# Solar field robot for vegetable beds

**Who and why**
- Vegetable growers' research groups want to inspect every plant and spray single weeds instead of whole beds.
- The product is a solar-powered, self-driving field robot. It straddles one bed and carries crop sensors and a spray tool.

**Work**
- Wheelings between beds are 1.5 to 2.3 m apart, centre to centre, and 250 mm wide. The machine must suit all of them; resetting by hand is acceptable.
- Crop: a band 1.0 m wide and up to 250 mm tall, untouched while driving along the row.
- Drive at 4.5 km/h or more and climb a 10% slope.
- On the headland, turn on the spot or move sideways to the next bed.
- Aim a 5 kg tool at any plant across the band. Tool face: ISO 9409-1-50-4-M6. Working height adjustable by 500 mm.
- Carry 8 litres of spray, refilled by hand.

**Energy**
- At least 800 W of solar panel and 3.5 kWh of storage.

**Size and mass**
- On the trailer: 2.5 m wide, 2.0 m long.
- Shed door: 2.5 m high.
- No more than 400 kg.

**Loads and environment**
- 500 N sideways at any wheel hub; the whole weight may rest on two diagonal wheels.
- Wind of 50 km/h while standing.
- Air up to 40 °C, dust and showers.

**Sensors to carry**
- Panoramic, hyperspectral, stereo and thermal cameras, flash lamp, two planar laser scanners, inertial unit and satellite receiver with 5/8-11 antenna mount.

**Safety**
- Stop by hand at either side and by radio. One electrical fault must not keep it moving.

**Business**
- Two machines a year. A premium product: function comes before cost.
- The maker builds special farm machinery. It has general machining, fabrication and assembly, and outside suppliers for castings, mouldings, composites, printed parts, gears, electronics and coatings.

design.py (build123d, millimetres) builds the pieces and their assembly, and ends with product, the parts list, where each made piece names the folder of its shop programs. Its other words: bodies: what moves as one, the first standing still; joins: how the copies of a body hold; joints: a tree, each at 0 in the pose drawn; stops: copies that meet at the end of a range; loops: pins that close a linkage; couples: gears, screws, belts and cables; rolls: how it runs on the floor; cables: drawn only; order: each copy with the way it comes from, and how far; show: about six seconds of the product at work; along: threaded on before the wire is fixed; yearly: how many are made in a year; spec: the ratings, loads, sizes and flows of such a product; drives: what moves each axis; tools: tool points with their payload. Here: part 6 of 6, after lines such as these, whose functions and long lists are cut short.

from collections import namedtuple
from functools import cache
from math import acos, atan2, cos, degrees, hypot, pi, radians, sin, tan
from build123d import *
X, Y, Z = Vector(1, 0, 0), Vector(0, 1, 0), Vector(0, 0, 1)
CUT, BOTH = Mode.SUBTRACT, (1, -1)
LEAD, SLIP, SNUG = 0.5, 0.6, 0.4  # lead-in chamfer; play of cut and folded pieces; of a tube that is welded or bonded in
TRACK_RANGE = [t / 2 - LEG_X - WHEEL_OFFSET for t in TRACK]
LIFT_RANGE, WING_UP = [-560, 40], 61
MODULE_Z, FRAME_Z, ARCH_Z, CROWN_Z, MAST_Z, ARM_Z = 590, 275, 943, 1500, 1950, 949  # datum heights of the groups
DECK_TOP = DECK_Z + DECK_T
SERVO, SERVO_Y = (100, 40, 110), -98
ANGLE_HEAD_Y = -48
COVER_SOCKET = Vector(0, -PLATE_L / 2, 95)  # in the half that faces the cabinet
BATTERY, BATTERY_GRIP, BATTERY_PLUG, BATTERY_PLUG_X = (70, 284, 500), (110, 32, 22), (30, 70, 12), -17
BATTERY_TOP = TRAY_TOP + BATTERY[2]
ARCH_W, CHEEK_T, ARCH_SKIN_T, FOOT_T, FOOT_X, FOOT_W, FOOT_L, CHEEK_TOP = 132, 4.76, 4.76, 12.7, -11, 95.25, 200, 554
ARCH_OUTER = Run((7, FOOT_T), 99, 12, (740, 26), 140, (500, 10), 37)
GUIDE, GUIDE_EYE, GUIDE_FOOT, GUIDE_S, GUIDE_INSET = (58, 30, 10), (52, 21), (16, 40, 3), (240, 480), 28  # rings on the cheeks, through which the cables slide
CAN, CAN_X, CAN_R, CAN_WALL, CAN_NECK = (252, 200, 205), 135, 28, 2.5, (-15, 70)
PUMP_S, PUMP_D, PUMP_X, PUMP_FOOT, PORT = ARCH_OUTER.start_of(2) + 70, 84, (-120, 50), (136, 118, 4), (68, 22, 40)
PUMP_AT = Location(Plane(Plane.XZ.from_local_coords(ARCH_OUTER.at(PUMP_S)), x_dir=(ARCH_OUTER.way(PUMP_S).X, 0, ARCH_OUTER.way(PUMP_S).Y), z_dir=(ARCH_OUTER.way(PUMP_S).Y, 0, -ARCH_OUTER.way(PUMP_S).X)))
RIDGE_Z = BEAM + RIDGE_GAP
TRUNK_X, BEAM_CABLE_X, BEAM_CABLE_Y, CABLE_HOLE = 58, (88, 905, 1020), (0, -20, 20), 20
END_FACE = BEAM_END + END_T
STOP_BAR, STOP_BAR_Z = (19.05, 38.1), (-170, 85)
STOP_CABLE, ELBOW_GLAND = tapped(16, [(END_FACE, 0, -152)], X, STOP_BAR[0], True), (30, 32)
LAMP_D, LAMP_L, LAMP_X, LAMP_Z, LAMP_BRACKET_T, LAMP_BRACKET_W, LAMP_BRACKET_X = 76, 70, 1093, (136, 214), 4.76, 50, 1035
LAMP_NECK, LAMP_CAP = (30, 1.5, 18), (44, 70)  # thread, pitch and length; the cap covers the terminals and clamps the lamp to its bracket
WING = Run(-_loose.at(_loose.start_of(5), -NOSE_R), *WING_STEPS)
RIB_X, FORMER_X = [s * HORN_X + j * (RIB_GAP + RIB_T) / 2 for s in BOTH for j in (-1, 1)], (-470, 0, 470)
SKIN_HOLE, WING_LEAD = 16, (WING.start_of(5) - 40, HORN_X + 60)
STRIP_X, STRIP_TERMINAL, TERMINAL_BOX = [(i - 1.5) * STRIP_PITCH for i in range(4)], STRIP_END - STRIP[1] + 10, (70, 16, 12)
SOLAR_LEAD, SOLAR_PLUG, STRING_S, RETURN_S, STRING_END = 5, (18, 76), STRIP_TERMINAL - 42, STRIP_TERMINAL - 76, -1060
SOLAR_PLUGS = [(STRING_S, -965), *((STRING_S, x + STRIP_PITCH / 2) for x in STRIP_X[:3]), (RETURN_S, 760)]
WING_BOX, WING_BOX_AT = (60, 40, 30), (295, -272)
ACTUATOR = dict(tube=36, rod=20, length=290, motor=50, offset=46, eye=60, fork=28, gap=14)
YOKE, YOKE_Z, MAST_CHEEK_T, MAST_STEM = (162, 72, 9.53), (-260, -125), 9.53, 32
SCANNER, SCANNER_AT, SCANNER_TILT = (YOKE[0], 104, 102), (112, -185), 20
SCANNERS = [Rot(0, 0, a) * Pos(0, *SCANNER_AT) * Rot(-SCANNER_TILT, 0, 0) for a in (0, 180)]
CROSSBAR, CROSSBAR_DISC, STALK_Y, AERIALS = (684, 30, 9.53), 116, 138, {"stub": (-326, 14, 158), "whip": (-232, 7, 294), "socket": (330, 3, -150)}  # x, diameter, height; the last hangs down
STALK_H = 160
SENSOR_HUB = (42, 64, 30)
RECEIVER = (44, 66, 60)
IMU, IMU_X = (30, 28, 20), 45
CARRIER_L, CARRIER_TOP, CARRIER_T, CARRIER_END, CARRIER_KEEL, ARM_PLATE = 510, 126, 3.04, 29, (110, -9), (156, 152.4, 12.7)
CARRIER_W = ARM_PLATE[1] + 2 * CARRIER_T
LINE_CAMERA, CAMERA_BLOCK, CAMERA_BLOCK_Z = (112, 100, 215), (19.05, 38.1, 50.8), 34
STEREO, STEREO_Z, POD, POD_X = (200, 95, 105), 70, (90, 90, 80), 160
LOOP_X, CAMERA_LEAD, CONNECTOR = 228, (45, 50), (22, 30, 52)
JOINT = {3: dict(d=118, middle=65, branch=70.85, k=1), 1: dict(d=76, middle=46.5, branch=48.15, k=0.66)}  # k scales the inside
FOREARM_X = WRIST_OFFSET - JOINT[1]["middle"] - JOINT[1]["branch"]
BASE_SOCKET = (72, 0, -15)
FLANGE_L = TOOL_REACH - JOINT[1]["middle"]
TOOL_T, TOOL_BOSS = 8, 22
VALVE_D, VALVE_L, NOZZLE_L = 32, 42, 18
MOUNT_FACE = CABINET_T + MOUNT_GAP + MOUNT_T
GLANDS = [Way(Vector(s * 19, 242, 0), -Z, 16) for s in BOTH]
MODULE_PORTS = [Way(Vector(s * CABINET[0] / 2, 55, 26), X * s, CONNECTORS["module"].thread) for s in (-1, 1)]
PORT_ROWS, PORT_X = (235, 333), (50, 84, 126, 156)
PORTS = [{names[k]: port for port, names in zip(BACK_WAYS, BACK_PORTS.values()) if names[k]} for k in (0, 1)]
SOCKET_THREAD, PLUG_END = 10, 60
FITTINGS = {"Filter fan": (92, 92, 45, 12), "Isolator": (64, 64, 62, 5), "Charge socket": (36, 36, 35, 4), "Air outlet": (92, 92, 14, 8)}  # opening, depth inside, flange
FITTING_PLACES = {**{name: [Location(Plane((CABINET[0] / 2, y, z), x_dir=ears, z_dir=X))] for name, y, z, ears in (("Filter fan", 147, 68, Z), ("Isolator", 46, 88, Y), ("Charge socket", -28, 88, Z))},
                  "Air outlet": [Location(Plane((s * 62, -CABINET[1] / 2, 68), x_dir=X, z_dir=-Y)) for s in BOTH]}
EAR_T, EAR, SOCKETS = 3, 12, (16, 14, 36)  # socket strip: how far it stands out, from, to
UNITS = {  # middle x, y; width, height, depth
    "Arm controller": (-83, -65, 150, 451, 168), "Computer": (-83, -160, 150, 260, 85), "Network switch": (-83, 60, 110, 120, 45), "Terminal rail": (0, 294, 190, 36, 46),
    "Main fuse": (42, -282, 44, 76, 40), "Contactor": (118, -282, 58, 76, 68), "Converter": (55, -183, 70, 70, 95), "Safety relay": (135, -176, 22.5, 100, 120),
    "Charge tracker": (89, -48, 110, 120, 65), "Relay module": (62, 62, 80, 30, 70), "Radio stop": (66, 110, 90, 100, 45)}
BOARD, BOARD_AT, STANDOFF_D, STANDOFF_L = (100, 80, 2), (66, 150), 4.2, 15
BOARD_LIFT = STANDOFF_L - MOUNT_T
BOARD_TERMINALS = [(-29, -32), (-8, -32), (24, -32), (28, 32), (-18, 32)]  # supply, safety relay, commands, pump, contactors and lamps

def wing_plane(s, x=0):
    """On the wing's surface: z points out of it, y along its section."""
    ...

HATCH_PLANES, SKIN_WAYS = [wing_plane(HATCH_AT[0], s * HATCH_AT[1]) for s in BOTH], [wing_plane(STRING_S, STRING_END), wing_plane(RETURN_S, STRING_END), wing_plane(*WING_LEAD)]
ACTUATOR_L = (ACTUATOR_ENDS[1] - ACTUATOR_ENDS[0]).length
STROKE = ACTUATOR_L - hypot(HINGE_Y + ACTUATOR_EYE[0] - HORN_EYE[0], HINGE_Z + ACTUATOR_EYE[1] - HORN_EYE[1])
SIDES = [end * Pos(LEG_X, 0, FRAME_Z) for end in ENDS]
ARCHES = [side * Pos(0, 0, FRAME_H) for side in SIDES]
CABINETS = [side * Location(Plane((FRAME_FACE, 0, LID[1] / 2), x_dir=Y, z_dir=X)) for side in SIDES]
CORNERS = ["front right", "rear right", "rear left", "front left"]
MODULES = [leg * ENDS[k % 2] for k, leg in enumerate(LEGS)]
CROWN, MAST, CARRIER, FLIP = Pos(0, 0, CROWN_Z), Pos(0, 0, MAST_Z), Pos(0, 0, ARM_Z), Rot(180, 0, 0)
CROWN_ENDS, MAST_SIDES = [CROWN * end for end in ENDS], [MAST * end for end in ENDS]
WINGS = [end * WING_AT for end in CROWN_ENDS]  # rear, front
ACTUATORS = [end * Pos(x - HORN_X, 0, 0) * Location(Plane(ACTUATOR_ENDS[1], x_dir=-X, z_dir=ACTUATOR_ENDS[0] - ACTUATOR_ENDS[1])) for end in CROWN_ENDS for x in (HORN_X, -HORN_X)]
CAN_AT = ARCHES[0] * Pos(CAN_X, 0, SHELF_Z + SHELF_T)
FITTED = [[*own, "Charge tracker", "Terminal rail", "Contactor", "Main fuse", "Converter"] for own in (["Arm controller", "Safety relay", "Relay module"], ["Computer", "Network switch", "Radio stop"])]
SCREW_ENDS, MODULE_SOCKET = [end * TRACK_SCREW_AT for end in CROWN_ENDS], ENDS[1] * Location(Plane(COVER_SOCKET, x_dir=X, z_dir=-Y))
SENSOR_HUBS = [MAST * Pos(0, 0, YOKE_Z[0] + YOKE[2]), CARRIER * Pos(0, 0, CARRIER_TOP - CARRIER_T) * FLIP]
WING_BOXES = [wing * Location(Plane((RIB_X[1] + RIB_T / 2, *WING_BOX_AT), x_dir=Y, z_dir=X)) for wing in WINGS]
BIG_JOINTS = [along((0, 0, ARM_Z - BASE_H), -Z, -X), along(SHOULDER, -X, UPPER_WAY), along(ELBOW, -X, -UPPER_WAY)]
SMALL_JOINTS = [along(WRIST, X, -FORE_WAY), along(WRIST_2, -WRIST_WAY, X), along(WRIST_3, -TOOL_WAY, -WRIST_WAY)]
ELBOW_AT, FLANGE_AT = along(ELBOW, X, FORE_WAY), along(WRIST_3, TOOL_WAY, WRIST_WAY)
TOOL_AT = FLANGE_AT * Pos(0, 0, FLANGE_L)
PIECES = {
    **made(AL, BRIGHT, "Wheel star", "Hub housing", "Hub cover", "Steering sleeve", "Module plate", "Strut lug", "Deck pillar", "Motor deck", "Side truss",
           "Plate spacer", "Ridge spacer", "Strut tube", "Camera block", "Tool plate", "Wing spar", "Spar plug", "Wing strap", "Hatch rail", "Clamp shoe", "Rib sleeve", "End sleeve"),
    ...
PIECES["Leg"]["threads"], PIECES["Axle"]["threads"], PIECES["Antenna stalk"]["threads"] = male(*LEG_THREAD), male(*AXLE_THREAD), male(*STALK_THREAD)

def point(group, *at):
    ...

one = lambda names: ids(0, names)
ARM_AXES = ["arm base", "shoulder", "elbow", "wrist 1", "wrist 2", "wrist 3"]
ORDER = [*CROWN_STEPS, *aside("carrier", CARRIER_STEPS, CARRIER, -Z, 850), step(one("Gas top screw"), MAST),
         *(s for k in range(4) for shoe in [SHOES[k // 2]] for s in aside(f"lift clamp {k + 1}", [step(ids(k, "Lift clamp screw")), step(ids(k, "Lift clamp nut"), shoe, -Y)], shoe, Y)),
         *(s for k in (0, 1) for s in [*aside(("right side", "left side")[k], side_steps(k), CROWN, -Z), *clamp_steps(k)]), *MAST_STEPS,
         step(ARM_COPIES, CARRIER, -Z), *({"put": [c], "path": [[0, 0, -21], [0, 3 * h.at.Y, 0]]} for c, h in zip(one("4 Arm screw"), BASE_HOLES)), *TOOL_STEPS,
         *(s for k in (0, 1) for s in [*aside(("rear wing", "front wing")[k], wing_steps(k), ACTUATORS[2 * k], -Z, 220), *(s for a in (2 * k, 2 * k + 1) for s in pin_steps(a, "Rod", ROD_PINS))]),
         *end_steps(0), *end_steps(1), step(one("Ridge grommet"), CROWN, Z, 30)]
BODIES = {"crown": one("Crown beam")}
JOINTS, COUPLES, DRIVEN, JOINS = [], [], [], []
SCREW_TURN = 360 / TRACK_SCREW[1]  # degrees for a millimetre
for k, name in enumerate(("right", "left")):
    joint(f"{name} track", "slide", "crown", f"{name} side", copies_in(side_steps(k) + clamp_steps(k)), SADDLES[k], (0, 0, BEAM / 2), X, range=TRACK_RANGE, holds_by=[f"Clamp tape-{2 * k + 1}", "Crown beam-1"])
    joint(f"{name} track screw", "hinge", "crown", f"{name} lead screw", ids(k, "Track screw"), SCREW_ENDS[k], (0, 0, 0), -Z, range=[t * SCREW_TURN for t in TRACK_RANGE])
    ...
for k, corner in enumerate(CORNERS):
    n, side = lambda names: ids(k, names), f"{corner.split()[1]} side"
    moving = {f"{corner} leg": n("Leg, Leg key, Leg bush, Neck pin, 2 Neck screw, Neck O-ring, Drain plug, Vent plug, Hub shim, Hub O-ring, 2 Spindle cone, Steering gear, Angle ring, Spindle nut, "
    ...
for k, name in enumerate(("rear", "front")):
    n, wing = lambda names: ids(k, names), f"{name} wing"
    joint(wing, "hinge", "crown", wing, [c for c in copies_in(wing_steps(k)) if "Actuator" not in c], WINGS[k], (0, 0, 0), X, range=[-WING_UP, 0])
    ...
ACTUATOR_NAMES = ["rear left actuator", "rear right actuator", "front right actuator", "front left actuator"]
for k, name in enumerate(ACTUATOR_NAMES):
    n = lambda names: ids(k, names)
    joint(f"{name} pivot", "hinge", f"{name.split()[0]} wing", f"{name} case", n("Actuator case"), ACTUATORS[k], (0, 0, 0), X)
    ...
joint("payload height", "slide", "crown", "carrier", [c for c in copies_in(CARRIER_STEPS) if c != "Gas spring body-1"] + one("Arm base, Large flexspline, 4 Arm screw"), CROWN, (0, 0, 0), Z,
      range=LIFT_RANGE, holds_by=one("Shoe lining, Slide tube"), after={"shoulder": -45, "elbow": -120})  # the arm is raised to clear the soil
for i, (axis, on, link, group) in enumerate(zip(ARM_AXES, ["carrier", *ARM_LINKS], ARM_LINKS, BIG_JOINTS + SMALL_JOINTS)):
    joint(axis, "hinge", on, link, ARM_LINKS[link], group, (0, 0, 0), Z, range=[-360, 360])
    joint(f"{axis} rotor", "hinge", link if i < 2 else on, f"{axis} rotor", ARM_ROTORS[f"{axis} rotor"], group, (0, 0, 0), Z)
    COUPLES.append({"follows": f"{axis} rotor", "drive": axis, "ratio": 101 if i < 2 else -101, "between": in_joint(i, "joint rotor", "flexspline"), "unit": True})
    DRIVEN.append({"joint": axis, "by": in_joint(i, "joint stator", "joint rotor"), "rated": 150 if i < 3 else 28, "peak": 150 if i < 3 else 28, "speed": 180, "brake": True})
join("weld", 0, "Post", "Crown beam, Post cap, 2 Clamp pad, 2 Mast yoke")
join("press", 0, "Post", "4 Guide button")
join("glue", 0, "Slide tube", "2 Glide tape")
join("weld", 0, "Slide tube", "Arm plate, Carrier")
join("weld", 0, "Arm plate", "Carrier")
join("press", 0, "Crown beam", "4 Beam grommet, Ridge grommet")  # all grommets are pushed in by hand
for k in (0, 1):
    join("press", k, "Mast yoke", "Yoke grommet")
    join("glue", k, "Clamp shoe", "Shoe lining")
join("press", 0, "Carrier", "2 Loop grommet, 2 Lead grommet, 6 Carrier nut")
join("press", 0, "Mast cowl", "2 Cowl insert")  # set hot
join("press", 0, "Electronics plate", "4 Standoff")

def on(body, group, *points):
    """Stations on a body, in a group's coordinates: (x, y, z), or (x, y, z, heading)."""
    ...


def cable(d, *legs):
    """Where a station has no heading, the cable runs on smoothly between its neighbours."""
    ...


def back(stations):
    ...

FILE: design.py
def socket(name, x=0):
    """A terminal on a unit in the cabinet, x from the unit's middle."""
    middle, y, _, high, depth = UNITS[name]
    return (middle + x, y, MOUNT_FACE + depth) if name == "Terminal rail" else (middle + x, y + (high + SOCKETS[0]) / 2, MOUNT_FACE + SOCKETS[2])

def wall_terminal(name, y=0):
    """On the side of a fitting that faces the lid."""
    at, (_, high, inside, _) = FITTING_PLACES[name][0].position, FITTINGS[name]
    return at.X - inside + 12, at.Y + y, at.Z + (high - SLIP) / 2


def board_terminal(i):
    return BOARD_AT[0] + BOARD_TERMINALS[i][0], BOARD_AT[1] + BOARD_TERMINALS[i][1], MOUNT_FACE + BOARD_LIFT + BOARD[2]


def bridge(a, b, top, *via):
    """Out of one terminal toward the lid, across, and down into another."""
    stops = [Vector(*p[:2], top) for p in (a, *via, b)]
    first, last = stops[1] - stops[0], stops[-1] - stops[-2]
    r = min(first.length / 2 - 0.5, last.length / 2 - 0.5, top - max(a[2], b[2]) - 5, 45)
    level = [(*(stops[0] + first.normalized() * r), first), *map(tuple, stops[1:-1]), (*(stops[-1] - last.normalized() * r), last)]
    return [(*a, Z), (*a[:2], top - r, Z), *level, (*b[:2], top - r, -Z), (*b, -Z)]


def module_cables(k):
    side, module, end = SIDE_BODIES[k // 2], MODULES[k], (-1, 1)[k % 2]
    plug = lambda x: (x, SERVO_Y + 6, DECK_TOP + SERVO[2] + 8, Z)
    lead = lambda d, *points: cable(d, on(side, module, *points))
    port, out, _ = MODULE_PORTS[k % 2]
    return [cable(13, on(side, CABINETS[k // 2], (*(port + out * PLUG_END), out)), on(side, SIDES[k // 2], (32, end * 286, 404, Vector(-4, end, 0))), on(side, module * MODULE_SOCKET, (0, 0, PLUG_END, -Z))),
            lead(8, (0, 121, COVER_SOCKET.Z, Z), (6, 120, 170), (44, 92, 232), (56, -10, 250, -Y), (49, -64, 244), (*plug(40)[:3], -Z)),
            lead(6, plug(8), (8, -72, 228, Y), (6, -40, 228, Y)), lead(4, plug(-8), (-8, -62, 246, Y), (-8, -35, 246, Y)), lead(4, plug(24), (18, -55, 266, Y), (8, -20, 266, Y)),
            lead(5, plug(-40), (-50, -55, 228), (-54, 10, 222, Y), (-42, 62, 212), (-19, 74, 210, X)), lead(4, plug(-24), (-46, -55, 248), (-54, 10, 250, Y), (-40, 62, 244), (-17, 74, 242, X)),
            lead(3, (0, ANGLE_HEAD_Y - 9, 62, -Y), (0, -67, 73, Z), (0, -67, 95, Z), (0, SERVO_Y + SERVO[1] / 2, 107, -Y))]


def cabinet_cables(k):
    """Each link: diameter, two terminals, how far it stands out, and what it goes round."""
    side, cabinet, big = SIDE_BODIES[k], CABINETS[k], FITTED[k][0]
    rail, fuse, contactor, switch, safety, radio = (lambda x=0, name=name: socket(name, x) for name in ("Terminal rail", "Main fuse", "Contactor", "Network switch", "Safety relay", "Radio stop"))
    port, isolator = lambda circuit: (*tuple(PORTS[k][circuit].at)[:2], SOCKET_THREAD), lambda y: wall_terminal("Isolator", y)
    links = [(10, isolator(-24), fuse(-15), 165), (10, fuse(14), contactor(-4), 100), (10, contactor(18), rail(40), 178, (104, -120), (100, 200)), (4, contactor(7), rail(62), 150, (108, -120), (108, 200)),
             (5, fuse(-6), socket("Converter", -20), 140), (5, socket("Converter", 0), rail(5), 120), (3, wall_terminal("Filter fan", -30), socket("Converter", 20), 140, (112, 60)),
             (6, port("wing"), isolator(10), 184, (0, 200)), (6, isolator(-6), socket("Charge tracker", -5), 155), (6, socket("Charge tracker", -40), fuse(0), 140), (6, wall_terminal("Charge socket"), fuse(6), 160),
             (6, port("wing"), rail(-70), 90), (6, port("link"), rail(75 - 150 * k), 105), (5, port("stop"), rail(56), 120), (6, rail(-20), socket(big, 20), 140)]
    links += [(5, board_terminal(0), rail(16), 85), (4, board_terminal(1), safety(-6), 145), (4, board_terminal(2), socket("Relay module", 20), 75), (5, board_terminal(3), port("pump"), 70), (5, board_terminal(4), rail(24), 95),
              (6, safety(), rail(80), 155, (116, 20)), (3, safety(6), socket("Relay module", 8), 135, (112, -20)), (4, safety(-3), socket(big, 60), 175, (20, 172)), (4, socket("Relay module", 32), rail(94), 95),
              (5, port("link"), socket(big, 45), 95), (8, socket(big, -60), port("arm"), 95)] if k == 0 else [
              (5, switch(-5), rail(-36), 95), (5, switch(-40), socket(big, -50), 125), (4, socket(big, 35), rail(-2), 150), (5, port("link"), switch(-25), 85), (5, port("network"), switch(42), 85), (6, port("conduit"), rail(-44), 90),
              (4, port("trigger"), socket(big), 115), (5, port("mast"), switch(28), 100), (5, port("mast"), rail(25), 80), (6, port("firewire"), socket(big, 58), 128),
              (5, radio(-20), rail(12), 95), (5, radio(30), port("radio"), 100)]
    battery = lambda i, *route: cable(10, on(side, SIDES[k], *((BATTERY_PLUG_X, GLANDS[i].at.X, BATTERY_TOP + BATTERY_PLUG[2] + z, Z) for z in (0, 5))), on(side, cabinet, *bridge((*tuple(GLANDS[i].at)[:2], -25), *route)))
    near, far = (at - out * SOCKET_THREAD for at, out, _ in MODULE_PORTS)
    return [battery(0, isolator(24), 170), battery(1, rail(-62), 110), *(cable(d, on(side, cabinet, *bridge(*route))) for d, *route in links),
            cable(8, on(side, cabinet, *bridge(tuple(near + X * 4), rail(-88), 135, (-169, 215)))),
            cable(8, on(side, cabinet, (*far, -X), (140, far.Y, far.Z, -X), *bridge((115, far.Y, far.Z + 25), rail(88), 110)))]


def cheek_of(k, circuit):
    return 1 if PORTS[k][circuit].at.X > 0 else -1


def from_port(k, circuit):
    return on(SIDE_BODIES[k], CABINETS[k], (*(PORTS[k][circuit].at - Z * PLUG_END), -Z))


def up_the_arch(k, circuit, inset):
    """Through both guides of the cheek on the port's side."""
    y = (ARCH_W / 2 + GUIDE[1] - 3 - GUIDE_EYE[1] / 2) * cheek_of(k, circuit)
    return on(SIDE_BODIES[k], ARCHES[k], *((p.X, y, p.Y, Plane.XZ.from_local_coords(ARCH_OUTER.way(s))) for s in (GUIDE_S[0], sum(GUIDE_S) / 2, GUIDE_S[1]) for p in [ARCH_OUTER.at(s, inset)]))


def spare_loop(circuit, inset):
    """On the right: 650 of spare in a loose turn beside the arch's foot."""
    turn = [(-92, 126, -82), (-142, 128, -10), (-150, 130, 90), (-128, 134, 195), (-68, 132, 232), (-8, 124, 180), (2, 116, 105), (-40, 108, 58), (-84, 102, 100), (-80, 92, 170)]
    return from_port(0, circuit) + on(SIDE_BODIES[0], ARCHES[0], *((x, cheek_of(0, circuit) * y, z) for x, y, z in turn)) + up_the_arch(0, circuit, inset)


def straight_up(circuit, inset):
    """On the right, from the upper row and through that turn."""
    return from_port(0, circuit) + on(SIDE_BODIES[0], ARCHES[0], *((x, cheek_of(0, circuit) * y, z) for x, y, z in ((-58, 150, 56), (-58, 126, 118), (-54, 98, 178)))) + up_the_arch(0, circuit, inset)


def flat_loop(circuit, r, inset):
    """On the left: one loose turn of radius r, which hangs along the row. A lead from the upper row joins it at its top."""
    s, upper = cheek_of(1, circuit), PORTS[1][circuit].at.Y == PORT_ROWS[1]
    turn = [((-60 if upper else -82) - 3 * i, s * (190 - r * cos(a)), -15 + r * sin(a), Vector(-0.05, s * sin(a), cos(a))) for i in range(upper, 5) for a in [i * pi / 2]]
    return from_port(1, circuit) + on(SIDE_BODIES[1], ARCHES[1], *turn) + up_the_arch(1, circuit, inset)


def wing_cables(k, wing_lead):
    """The solar string lies on the shoulder, and both its ends pass the skin and two ribs to the junction box."""
    wing, box, frame, way_in = WING_BODIES[k], WING_BOXES[k], WINGS[k], SKIN_WAYS[-1]
    skin = lambda s, x, high, *heading: (*wing_plane(s, x).offset(high).origin, *heading)
    solar = lambda *points: cable(SOLAR_LEAD, on(wing, frame, *points))
    terminal = lambda x, s: [skin(STRIP_TERMINAL, x + s * TERMINAL_BOX[0] / 2, 8, X * s)]
    plug = lambda i, s: [skin(SOLAR_PLUGS[i][0], SOLAR_PLUGS[i][1] + s * SOLAR_PLUG[1] / 2, SOLAR_PLUG[0] / 2 + 2, X * s)]
    against = lambda points: [(*p[:3], -p[3]) for p in points]
    down = lambda s: [skin(s, STRING_END + 19, 19, -X), *(skin(s, STRING_END, z, -wing_plane(s).z_dir) for z in (2, -8))]
    to_box = lambda y, u: on(wing, frame, (-1028, y, -62), *((x, y + 8, -66, X) for x in RIB_X[:2]), (-885, y + 50, -130)) + on(wing, box, (u - 10, 50, 45), (u, WING_BOX[1] / 2, 18, -Y))
    motor = lambda a, s: on(f"{ACTUATOR_NAMES[a]} case", ACTUATORS[a], (s * ACTUATOR["motor"] / 2, ACTUATOR["offset"], 135, X * -s))
    return [cable(10, wing_lead, on(wing, frame, *((*way_in.offset(z).origin, -way_in.z_dir) for z in (8, -8)), (WING_LEAD[1], 60, -52), (WING_LEAD[1] - 4, 150, -160)),
                  on(wing, box, (-85, 22, 17), (-WING_BOX[0] / 2, 0, 16, X))),
            cable(5, on(wing, box, (-20, WING_BOX[1] / 2, 8, Y), (-42, 58, 34), (-76, 78, 32)), motor(2 * k, -1)),
            cable(5, on(wing, box, (0, 0, WING_BOX[2], Z)), on(wing, frame, *((x, 215, -170, X) for x in (-720, FORMER_X[-1] + 250))), motor(2 * k + 1, 1)),
            *(solar(*terminal(x, -1), *against(plug(i, 1))) for i, x in enumerate(STRIP_X)), *(solar(*terminal(x, 1), *against(plug(i + 1, -1))) for i, x in enumerate(STRIP_X[:3])),
            solar(*terminal(STRIP_X[3], 1), skin((STRIP_TERMINAL + RETURN_S) / 2, 920, 4, Plane.YZ.from_local_coords(-WING.way(STRING_S))), skin(RETURN_S, 865, 6, -X), *against(plug(4, 1))),
            cable(SOLAR_LEAD, on(wing, frame, *plug(0, -1), *down(STRING_S)), to_box(150, 16)),
            cable(SOLAR_LEAD, on(wing, frame, *plug(4, -1), *(skin(RETURN_S, x, 3, -X) for x in (640, -960)), *down(RETURN_S)), to_box(130, 2))]


def stop_cables(k, stop_lead):
    """The stop box and the lamps at end k of the crown."""
    end, (d, high), cap = CROWN_ENDS[k], ELBOW_GLAND, LAMP_X - LAMP_BRACKET_T - LAMP_CAP[1]
    to_lamp = lambda z: on("crown", end, (cap, 0, z, X), (LAMP_X - LAMP_NECK[2], 0, z, X))
    return [cable(6, stop_lead, on("crown", end, (1092, 4, -48), (END_FACE - high / 2 - 2, 0, -90, -Z), (END_FACE - high / 2 - 2, 0, STOP_CABLE[0].at.Z + d / 2 + 8, -Z))),
            cable(6, on("crown", end, (END_FACE + 8, 0, STOP_CABLE[0].at.Z, X), (END_FACE + STOP_BAR[0], 0, STOP_CABLE[0].at.Z, X))),
            cable(4, on("crown", end, (1160, 30, -20, Z), (1146, 30, 40), (1140, 38, 90), (1100, 42, 108), (cap, 36, 100), (cap - 50, 26, 106), (cap - 52, 6, 128)), to_lamp(LAMP_Z[0] - 2.2)),
            cable(4, back(to_lamp(LAMP_Z[0] + 2.2)), on("crown", end, (cap - 36, 0, sum(LAMP_Z) / 2, Z)), to_lamp(LAMP_Z[1]))]


def arm_cables():
    """The bus runs from board to board through the hollow shafts and the branches."""
    holders, frames, scales = ["shoulder link", "upper arm", "upper arm", "forearm", "wrist link 1", "wrist link 2"], BIG_JOINTS + SMALL_JOINTS, [JOINT[3]] * 3 + [JOINT[1]] * 3
    scaled = lambda i, *points: on(holders[i], frames[i], *((*(v * scales[i]["k"] for v in p[:3]), p[3]) for p in points))
    shaft = lambda i: scaled(i, (-36, 0, 106.4, Z), (-18, 0, 124, X), (0, 0, 106, -Z), (0, 0, 0, -Z))
    branch = lambda i: scaled(i, (42, 0, 104, -Z)) + on(holders[i], frames[i], (scales[i]["branch"] - 4, 0, scales[i]["middle"], X))
    elbow = on("forearm", ELBOW_AT, (0, 0, 24, Z), (30, 0, JOINT[3]["branch"] - FOREARM_X, X))
    return [cable(5, on("carrier", CARRIER, (52, 0, BASE_SOCKET[2], -X), (20, 0, -7, -X)), back(shaft(0))), cable(5, branch(0), back(shaft(1))), cable(5, branch(1), back(branch(2))),
            cable(3, shaft(2), elbow, back(branch(3))), cable(3, shaft(3), back(branch(4))), cable(3, shaft(4), back(branch(5))), cable(3, shaft(5)),
            *(cable(1.5, scaled(i, *points)) for i in range(6) for points in (
                [(-45, 0, 104, -Z), (-45, 0, 81, -Z), (-36, 0, 72, X)], [(0, 44, 104, -Z), (0, 32, 91, -Y)], [(0, -34, 104, -Z), (0, -26, 96, Y)])),
            cable(3, on("flange", FLANGE_AT, (0, 37, 14, Y), (0, 52, 32, Z), (0, 44, 68), (0, VALVE_D / 2, FLANGE_L + TOOL_BOSS + VALVE_L / 2 + 8, -Y)))]


def sensor_cables():
    top, under = YOKE_Z[0] + YOKE[2] + SENSOR_HUB[2], CARRIER_TOP - CARRIER_T - SENSOR_HUB[2]
    mast = lambda d, x, y, *points: cable(d, on("crown", MAST, (x, y, top, Z), *points))
    crop = lambda d, x, y, *points: cable(d, on("carrier", CARRIER, (x, y, under, -Z), *points))
    radio = lambda d, x, y, *points: cable(d, on("crown", MAST, (x, y, top - SENSOR_HUB[2] + RECEIVER[2], Z), *points))
    aerial = lambda name: (AERIALS[name][0], 0, CROSSBAR[2] - 30, Z)
    return [*(cable(5, on("crown", MAST, (-45, s * 12, top, Z)), on("crown", MAST * scanner, (s * -45, -SCANNER[1] / 2, 10, Y))) for s, scanner in zip(BOTH, SCANNERS)),
            mast(3, -TRUNK_X, 0, (-TRUNK_X, 0, -110, Z), (-46, 18, -88), (-22, 28.5, -82, X), (22, 28.5, -82, X), (40, 17, -79), (IMU_X, 4, YOKE_Z[1] + YOKE[2] + IMU[2], -Z)),
            radio(4, 44, -14, (24, -32, -166), (-24, -33, -168), (-62, -24, -190), (-66, -22, top, -Z)),
            radio(5, 46, -26, (12, -44, -140), (-76, -44, -103), (-130, -30, -98), (-200, -10, -95), (-226, -2, -66), aerial("whip")),
            radio(5, 68, -26, (66, -42, -140), (84, -44, -90), (104, -40, -38), (200, -30, -10), (268, -23, 16), (312, -7, 36), (AERIALS["socket"][0], 0, CROSSBAR[2] + 10, -Z)),
            radio(4, 64, 26, (54, 48, -140), (30, 85, -70), (22, STALK_Y - 10, 0), (22, STALK_Y, 90, Z), (30, STALK_Y, CROSSBAR[2] + STALK_H + 15.5, Z)),
            crop(5, -70, 0, (-92, 0, 70, -X), (POD[0] / 2 - POD_X, 0, 70, -X)), crop(5, -48, 10, (-25, 32, 62), (40, 30, 60), (90, 4, 70), (POD_X - POD[0] / 2, 0, 70, X)),
            crop(5, -48, 26, (-20, 44, 70), (22, 50, 80), (*CAMERA_LEAD, CARRIER_TOP, Z), (45, 78, 156, Y), (45, 106, STEREO_Z + STEREO[2] / 2, -Z)),
            crop(5, -48, -26, (-20, -44, 70), (22, -50, 80), (CAMERA_LEAD[0], -CAMERA_LEAD[1], CARRIER_TOP, Z), (30, -62, 255), (25, -98, 298, -Y), (CONNECTOR[0], -(CARRIER_W + LINE_CAMERA[1]) / 2, LINE_CAMERA[2] + CONNECTOR[2], -Z))]


def trunk_cables():
    right, left, crown, carrier = (lambda *points, body=body: on(body, Location(), *points) for body in (*SIDE_BODIES, "crown", "carrier"))
    pump, top = ARCHES[0] * PUMP_AT, ARM_Z + CARRIER_TOP
    slack = lambda y: crown((514, y, 1476), (617, y, 1462), (730, y, 1432), (843, y, 1419))
    beam = lambda y, z, i: crown((-170, 16 * y, 1448), (-112, 3 * y, 1456), (-BEAM_CABLE_X[0], y, CROWN_Z, Z), (-125, y, CROWN_Z + z, -X),
                                 (35 - BEAM_CABLE_X[i], BEAM_CABLE_Y[i], CROWN_Z + z, -X), (-BEAM_CABLE_X[i], BEAM_CABLE_Y[i], CROWN_Z, -Z))
    mast = lambda x, y, z: left((-395, -79, z - 22), (-340, -76, z), (-260, -76, z + 4)) + crown((-150, -66, z - 6), (x - 80, y - 26, z + 4), *((x - TRUNK_X, y, CROWN_Z + up, Z) for up in (-12, RIDGE_Z + 5)))
    hub_foot = top - CARRIER_T - SENSOR_HUB[2]
    to_hub = lambda x, y, s, z: carrier((x, y, top, -Z), (x + 4, y + s * 26, 1015), (-195, s * 60, 1000 + z), (-125, s * 64, 1005 + z), (-72, s * 50, 1000 + z), (-TRUNK_X - z / 2, s * 20, hub_foot, Z))
    return [
        # Arm cable
        cable(10, spare_loop("arm", 44), right((385, -86, 1404), (330, -92, 1428), (250, -88, 1438)), crown((160, -62, 1408), (92, -20, 1372), (58, 0, 1305), (84, 0, 1222)),
              carrier((152, 0, 1160), (212, 0, 1124), (LOOP_X + 8, 0, top, -Z), (230, -28, 990), (160, -58, 960), (108, -18, 938), (BASE_SOCKET[0], 0, ARM_Z + BASE_SOCKET[2], -X))),
        # Link between the cabinets
        cable(10, spare_loop("link", 44), right((385, 84, 1408), (330, 88, 1432), (250, 88, 1440)), crown((150, 75, 1436), (70, 42, 1385), (48, 48, 1340), (0, 54, 1302, -X), (-48, 48, 1340), (-56, 46, 1382)),
              left((-90, 54, 1420), (-175, 88, 1436), (-260, 96, 1440), (-335, 96, 1436), (-392, 90, 1414)), back(flat_loop("link", 78, 27))),
        # Sensor trunk, trigger lead, and the conduit of the sensors' supply
        cable(10, flat_loop("network", 66, 46), left((-385, -92, 1400), (-335, -94, 1428), (-260, -94, 1442), (-170, -88, 1444)),
              crown((-92, -52, 1425), (-42, -38, 1352), (-54, -36, 1285), (-112, -24, 1228)), carrier((-185, -14, 1188), (-228, -10, 1130)), to_hub(-LOOP_X - 4, -8, -1, 0)),
        cable(4, flat_loop("trigger", 100, 18), left((-400, 99, 1420), (-335, 105, 1432), (-255, 106, 1430)), crown((-70, 34, 1322), (-72, 10, 1270), (-115, -6, 1228)),
              carrier((-180, -4, 1180), (-216, -6, 1125)), to_hub(-LOOP_X + 8, -8, -1, 16)),
        cable(16, flat_loop("conduit", 92, 43), left((-380, 78, 1406), (-320, 78, 1441), (-235, 86, 1451)), crown((-145, 58, 1446), (-84, 24, 1398), (-101, 8, 1307)),
              carrier((-149, 8, 1230), (-212, 8, 1155), (-LOOP_X - 2, 6, top, -Z), (-222, 42, 998), (-158, 62, 974), (-98, 50, 980), (-TRUNK_X - 8, 12, hub_foot, Z))),
        # Mast trunk, the panoramic camera's lead, and that of the radio stop's aerial
        cable(10, flat_loop("mast", 90, 34), mast(0, -3.2, 1434), on("crown", SENSOR_HUBS[0], (-TRUNK_X, 0, 0, Z))),
        cable(6, flat_loop("firewire", 101, 24), mast(2.6, 4.4, 1446), on("crown", MAST, (-TRUNK_X, 40, -275, Z), (-TRUNK_X, 39.5, -205, Z), (-30, 41, -140), (25, 52, -70), (47, 65, 0, Z), (32.3, 44.5, 30, Vector(-0.6, -0.8, 0)))),
        cable(5, flat_loop("radio", 74, 15), mast(-3.4, 4, 1461),
              on("crown", MAST, (-68, 42, -275, Z), (-68, 41, -205, Z), (-68, 44, -140), (-88, 43, -99), (-150, 32, -102), (-265, 12, -92), (-316, 2, -58), (AERIALS["stub"][0], 0, CROSSBAR[2] - 30, Z))),
        # Pump lead, pick-up, suction hose, and the spray hose with its service loop behind the arm's base
        cable(5, from_port(0, "pump"), on(SIDE_BODIES[0], ARCHES[0], (-62, 80, -62), (-68, 108, 10), (-62, 98, 90)), on(SIDE_BODIES[0], pump, (-195, -85, 20), (-155, -28, 42), (PUMP_X[0], -15, 45, X))),
        cable(10, on(SIDE_BODIES[0], CAN_AT, (CAN_NECK[0], 0, CAN[2] + 21, -Z), (CAN_NECK[0], 0, 8, -Z))),
        cable(14, on(SIDE_BODIES[0], CAN_AT, (CAN_NECK[0] - 60, 0, CAN[2] + 29, -X)), right((655, -22, 1308), (605, -72, 1366), (545, -102, 1380)),
              on(SIDE_BODIES[0], pump, (68, 108, 42, X), (105, 86, 40), (105, 44, 40), (PORT[0], *PORT[1:], -X))),
        cable(14, on(SIDE_BODIES[0], pump, (PORT[0], -PORT[1], PORT[2], X), (119, -50, 24), (120, -112, -32)), right((335, 165, 1350), (240, 150, 1290), (150, 112, 1290), (112, 60, 1330), (155, 22, 1362), (228, 5, 1358), (250, -45, 1372), (212, -90, 1412)),
              crown((145, -62, 1430), (78, -16, 1384), (44, 0, 1305), (72, 0, 1214)),
              carrier((144, 0, 1148), (200, 0, 1113), (LOOP_X - 5, 2, top - 10, -Z), (222, 32, 990), (165, 56, 945), (100, 100, 890), (88, 140, 790), (48, 180, 715), (-22, 205, 745), (-22, 180, 850)),
              on("shoulder link", Location(), (-70, 105, 885)), on("upper arm", Location(), (-125, 112, 780), (-136, 212, 604), (-120, 272, 500)),
              on("forearm", Location(), (-62, 255, 428), (-5, 190, 412), (50, 110, 470), (64, 0, 575), (96, -100, 690)), on("wrist link 1", Location(), (101, -150, 788), (61, -190, 868)),
              on("wrist link 2", Location(), (-14, -225, 890), (-88, -250, 855)), on("flange", TOOL_AT, (VALVE_D / 2 + 12, 0, TOOL_BOSS + VALVE_L / 2, -X))),
        # Wing leads and stop leads: slack under the right half of the crown, inside its left half
        *wing_cables(1, straight_up("wing", 14) + right((424, -84, 1430), (452, -74, 1472)) + slack(-60)),
        *stop_cables(0, straight_up("stop", 14) + right((412, 73, 1435), (452, 74, 1476)) + slack(74) + crown((920, 70, 1416), (975, 58, 1426), (1030, 30, 1470))),
        *wing_cables(0, flat_loop("wing", 84, 9) + left((-400, 78, 1440), (-340, 74, 1466), (-250, 80, 1465)) + beam(3, 40, 1) + crown((-906, 5, 1452, Vector(0, 2, -1)))),
        *stop_cables(1, flat_loop("stop", 88, 7) + left((-400, -82, 1444), (-340, -79, 1470), (-250, -78, 1471)) + beam(-5, 28, 2) + crown((-1048, 10, 1464)))]


# Supply, on each side: battery 51.2 V 40 Ah -> isolator -> main fuse 80 A -> contactor -> the drive rail of 48 V, 80 A at peak, with a fused terminal for each load.
#   Branch fuse 15 A -> converter -> fan, and the 24 V rail of 20 A, which the stop leaves on. Both rails are groups on the terminal rail.
#   Wing of four strips, 88 V 5.5 A -> junction box -> wing lead -> the isolator's solar poles -> tracker -> branch fuse 15 A. Charge socket -> branch fuse 15 A.
#   Both charge with the contactor open. With its isolator off and locked, a side is dead.
# Each module: terminal rail -> module cable (2 x 4 mm2, 30 A, CAN, torque-off) -> servo drive. Its 20 A channel feeds the drive motor and its 12 A channel the steer motor;
#   it has the brake's output, and inputs for the brake's release switch, both motor encoders and the read head, by a lead to each.
# Arm: drive rail -> arm controller -> arm cable -> base socket -> bus to the six joint drivers, each with leads to its motor, brake and encoder.
#   The spray valve hangs on the tool socket's 24 V output.
# Wing actuators: drive rail, 4 A each, CAN and torque-off, by the wing leads and junction boxes. Their own CAN drives keep each pair in step.
# Commands: computer -> CAN, by both rails and the link -> servo drives, actuators and relay module -> the stop board's inputs for pump and lamps;
#   computer -> network switch -> link -> arm controller.
# Sensors: 24 V rail -> conduit (4 A), network switch -> sensor trunk, and computer -> trigger lead, all to the carrier hub, which draws 2.1 A.
#   Its 12 V outputs feed line, stereo and thermal camera (5, 4 and 4 W of 12 each), and a 24 V output the flash lamp (30 W of 36).
#   Rail and switch -> mast trunk (4 A) -> mast hub, which draws 1.4 A. Its 24 V outputs feed the scanners (10 W each),
#   and its 12 V outputs the inertial unit and the receiver (1 and 6 W), at which the antenna and both whips end.
#   Computer -> FireWire, with its 12 V -> panoramic camera.
# Stop: each of the safety relay's two channels runs through both buttons and a contact of the radio stop, in series, by the rails, the link and the stop leads.
#   The radio stop has the stub aerial, and opens when the button of the minder's transmitter is pressed or its signal is lost for 0.3 s.
#   The relay closes only when a reset button is pressed and both contactors' mirror contacts show them open.
#   By the stop board, one of its contacts lies in the feed and one in the return of the pump and of both contactors' coils, behind a fuse of 4 A,
#   so that neither a welded contact nor a short in the link keeps them on. The other two enable both channels of the torque-off inputs of servo drives,
#   wing actuators and arm controller. So a stop cuts wheels, steering, wings, arm and spray in two ways, and the brakes close.
#   A brake that is released by hand tells its servo drive, which then gives no torque. The lamps have a fuse of their own, and their cores run by the rails and the stop leads.
# Slack: on the arches the cables slide in their guides and are tied nowhere. The loops at the arches' feet pay out 410 to 650, for 380 of track, or 340 of track and lift together.
#   Above the guides they run on close to the cheeks and over the struts' eyes, clear of the lowered wings. Each wing lead hangs in a free bight to its wing.
# Spray: can -> pick-up -> suction hose -> pump, which its pressure switch stops at 4 bar -> spray hose -> valve -> nozzle.
SIDE_BODIES, WING_BODIES = ("right side", "left side"), ("rear wing", "front wing")
CABLES = [*(c for k in range(4) for c in module_cables(k)), *cabinet_cables(0), *cabinet_cables(1), *trunk_cables(), *sensor_cables(), *arm_cables()]

# It drives with its wings down, where the scanners see over them.
steering = lambda angle: {f"{corner} steering": angle for corner in CORNERS}
SHOW = [{"move": {**steering(90), "shoulder": -12, "elbow": -25, "wrist 1": 68}, "seconds": 1},
        {"move": {f"{name} track screw": TRACK_RANGE[1] * SCREW_TURN for name in ("right", "left")}, "seconds": 1},
        {"move": {**dict.fromkeys(ACTUATOR_NAMES, 0.5 - round(STROKE, 1)), **steering(0), "payload height": -100}, "seconds": 1.4},
        {"move": {"roll": 600}, "seconds": 1.1},
        {"move": {"arm base": 90, "wrist 2": 25, "wrist 3": 90}, "seconds": 1},
        {"move": {**dict.fromkeys(ARM_AXES, 0), "payload height": 0}, "seconds": 1}]

product = {
    "name": "Ladybird solar field robot", "yearly": 2, "pieces": PIECES, "bodies": BODIES, "joins": JOINS, "joints": JOINTS, "couples": COUPLES, "drives": DRIVEN,
    "loops": [{"between": [f"{name} rod", "crown"], "at": point(actuator, 0, 0, ACTUATOR_L), "axis": [1, 0, 0]} for name, actuator in zip(ACTUATOR_NAMES, ACTUATORS)],
    "stops": [*({"joint": f"{name} track", "at": at, "between": [f"Saddle-{k + 1}", f"Track stop-{2 * k + i + 1}"]} for k, name in enumerate(("right", "left")) for i, at in enumerate(TRACK_RANGE)),
              *({"joint": "payload height", "at": at, "between": one("Gas spring rod, Gas spring body")} for at in LIFT_RANGE)],
    "rolls": {"along": [0, -1, 0], "wheels": [[f"{corner} wheel", f"Tyre-{k + 1}"] for k, corner in enumerate(CORNERS)]},
    "tools": [{"on": "Nozzle-1", "at": point(TOOL_AT, 0, 0, TOOL_BOSS + VALVE_L + NOZZLE_L), "payload_kg": 5}],
    "cables": CABLES, "order": ORDER, "show": SHOW,
    "spec": {"grams": 362000, "volts": 48,
             "loads": [{"joint": "front right wheel", "newton_metres": 65}, {"on": "Wheel hub-1", "newtons": 500, "way": [1, 0, 0]}]}}
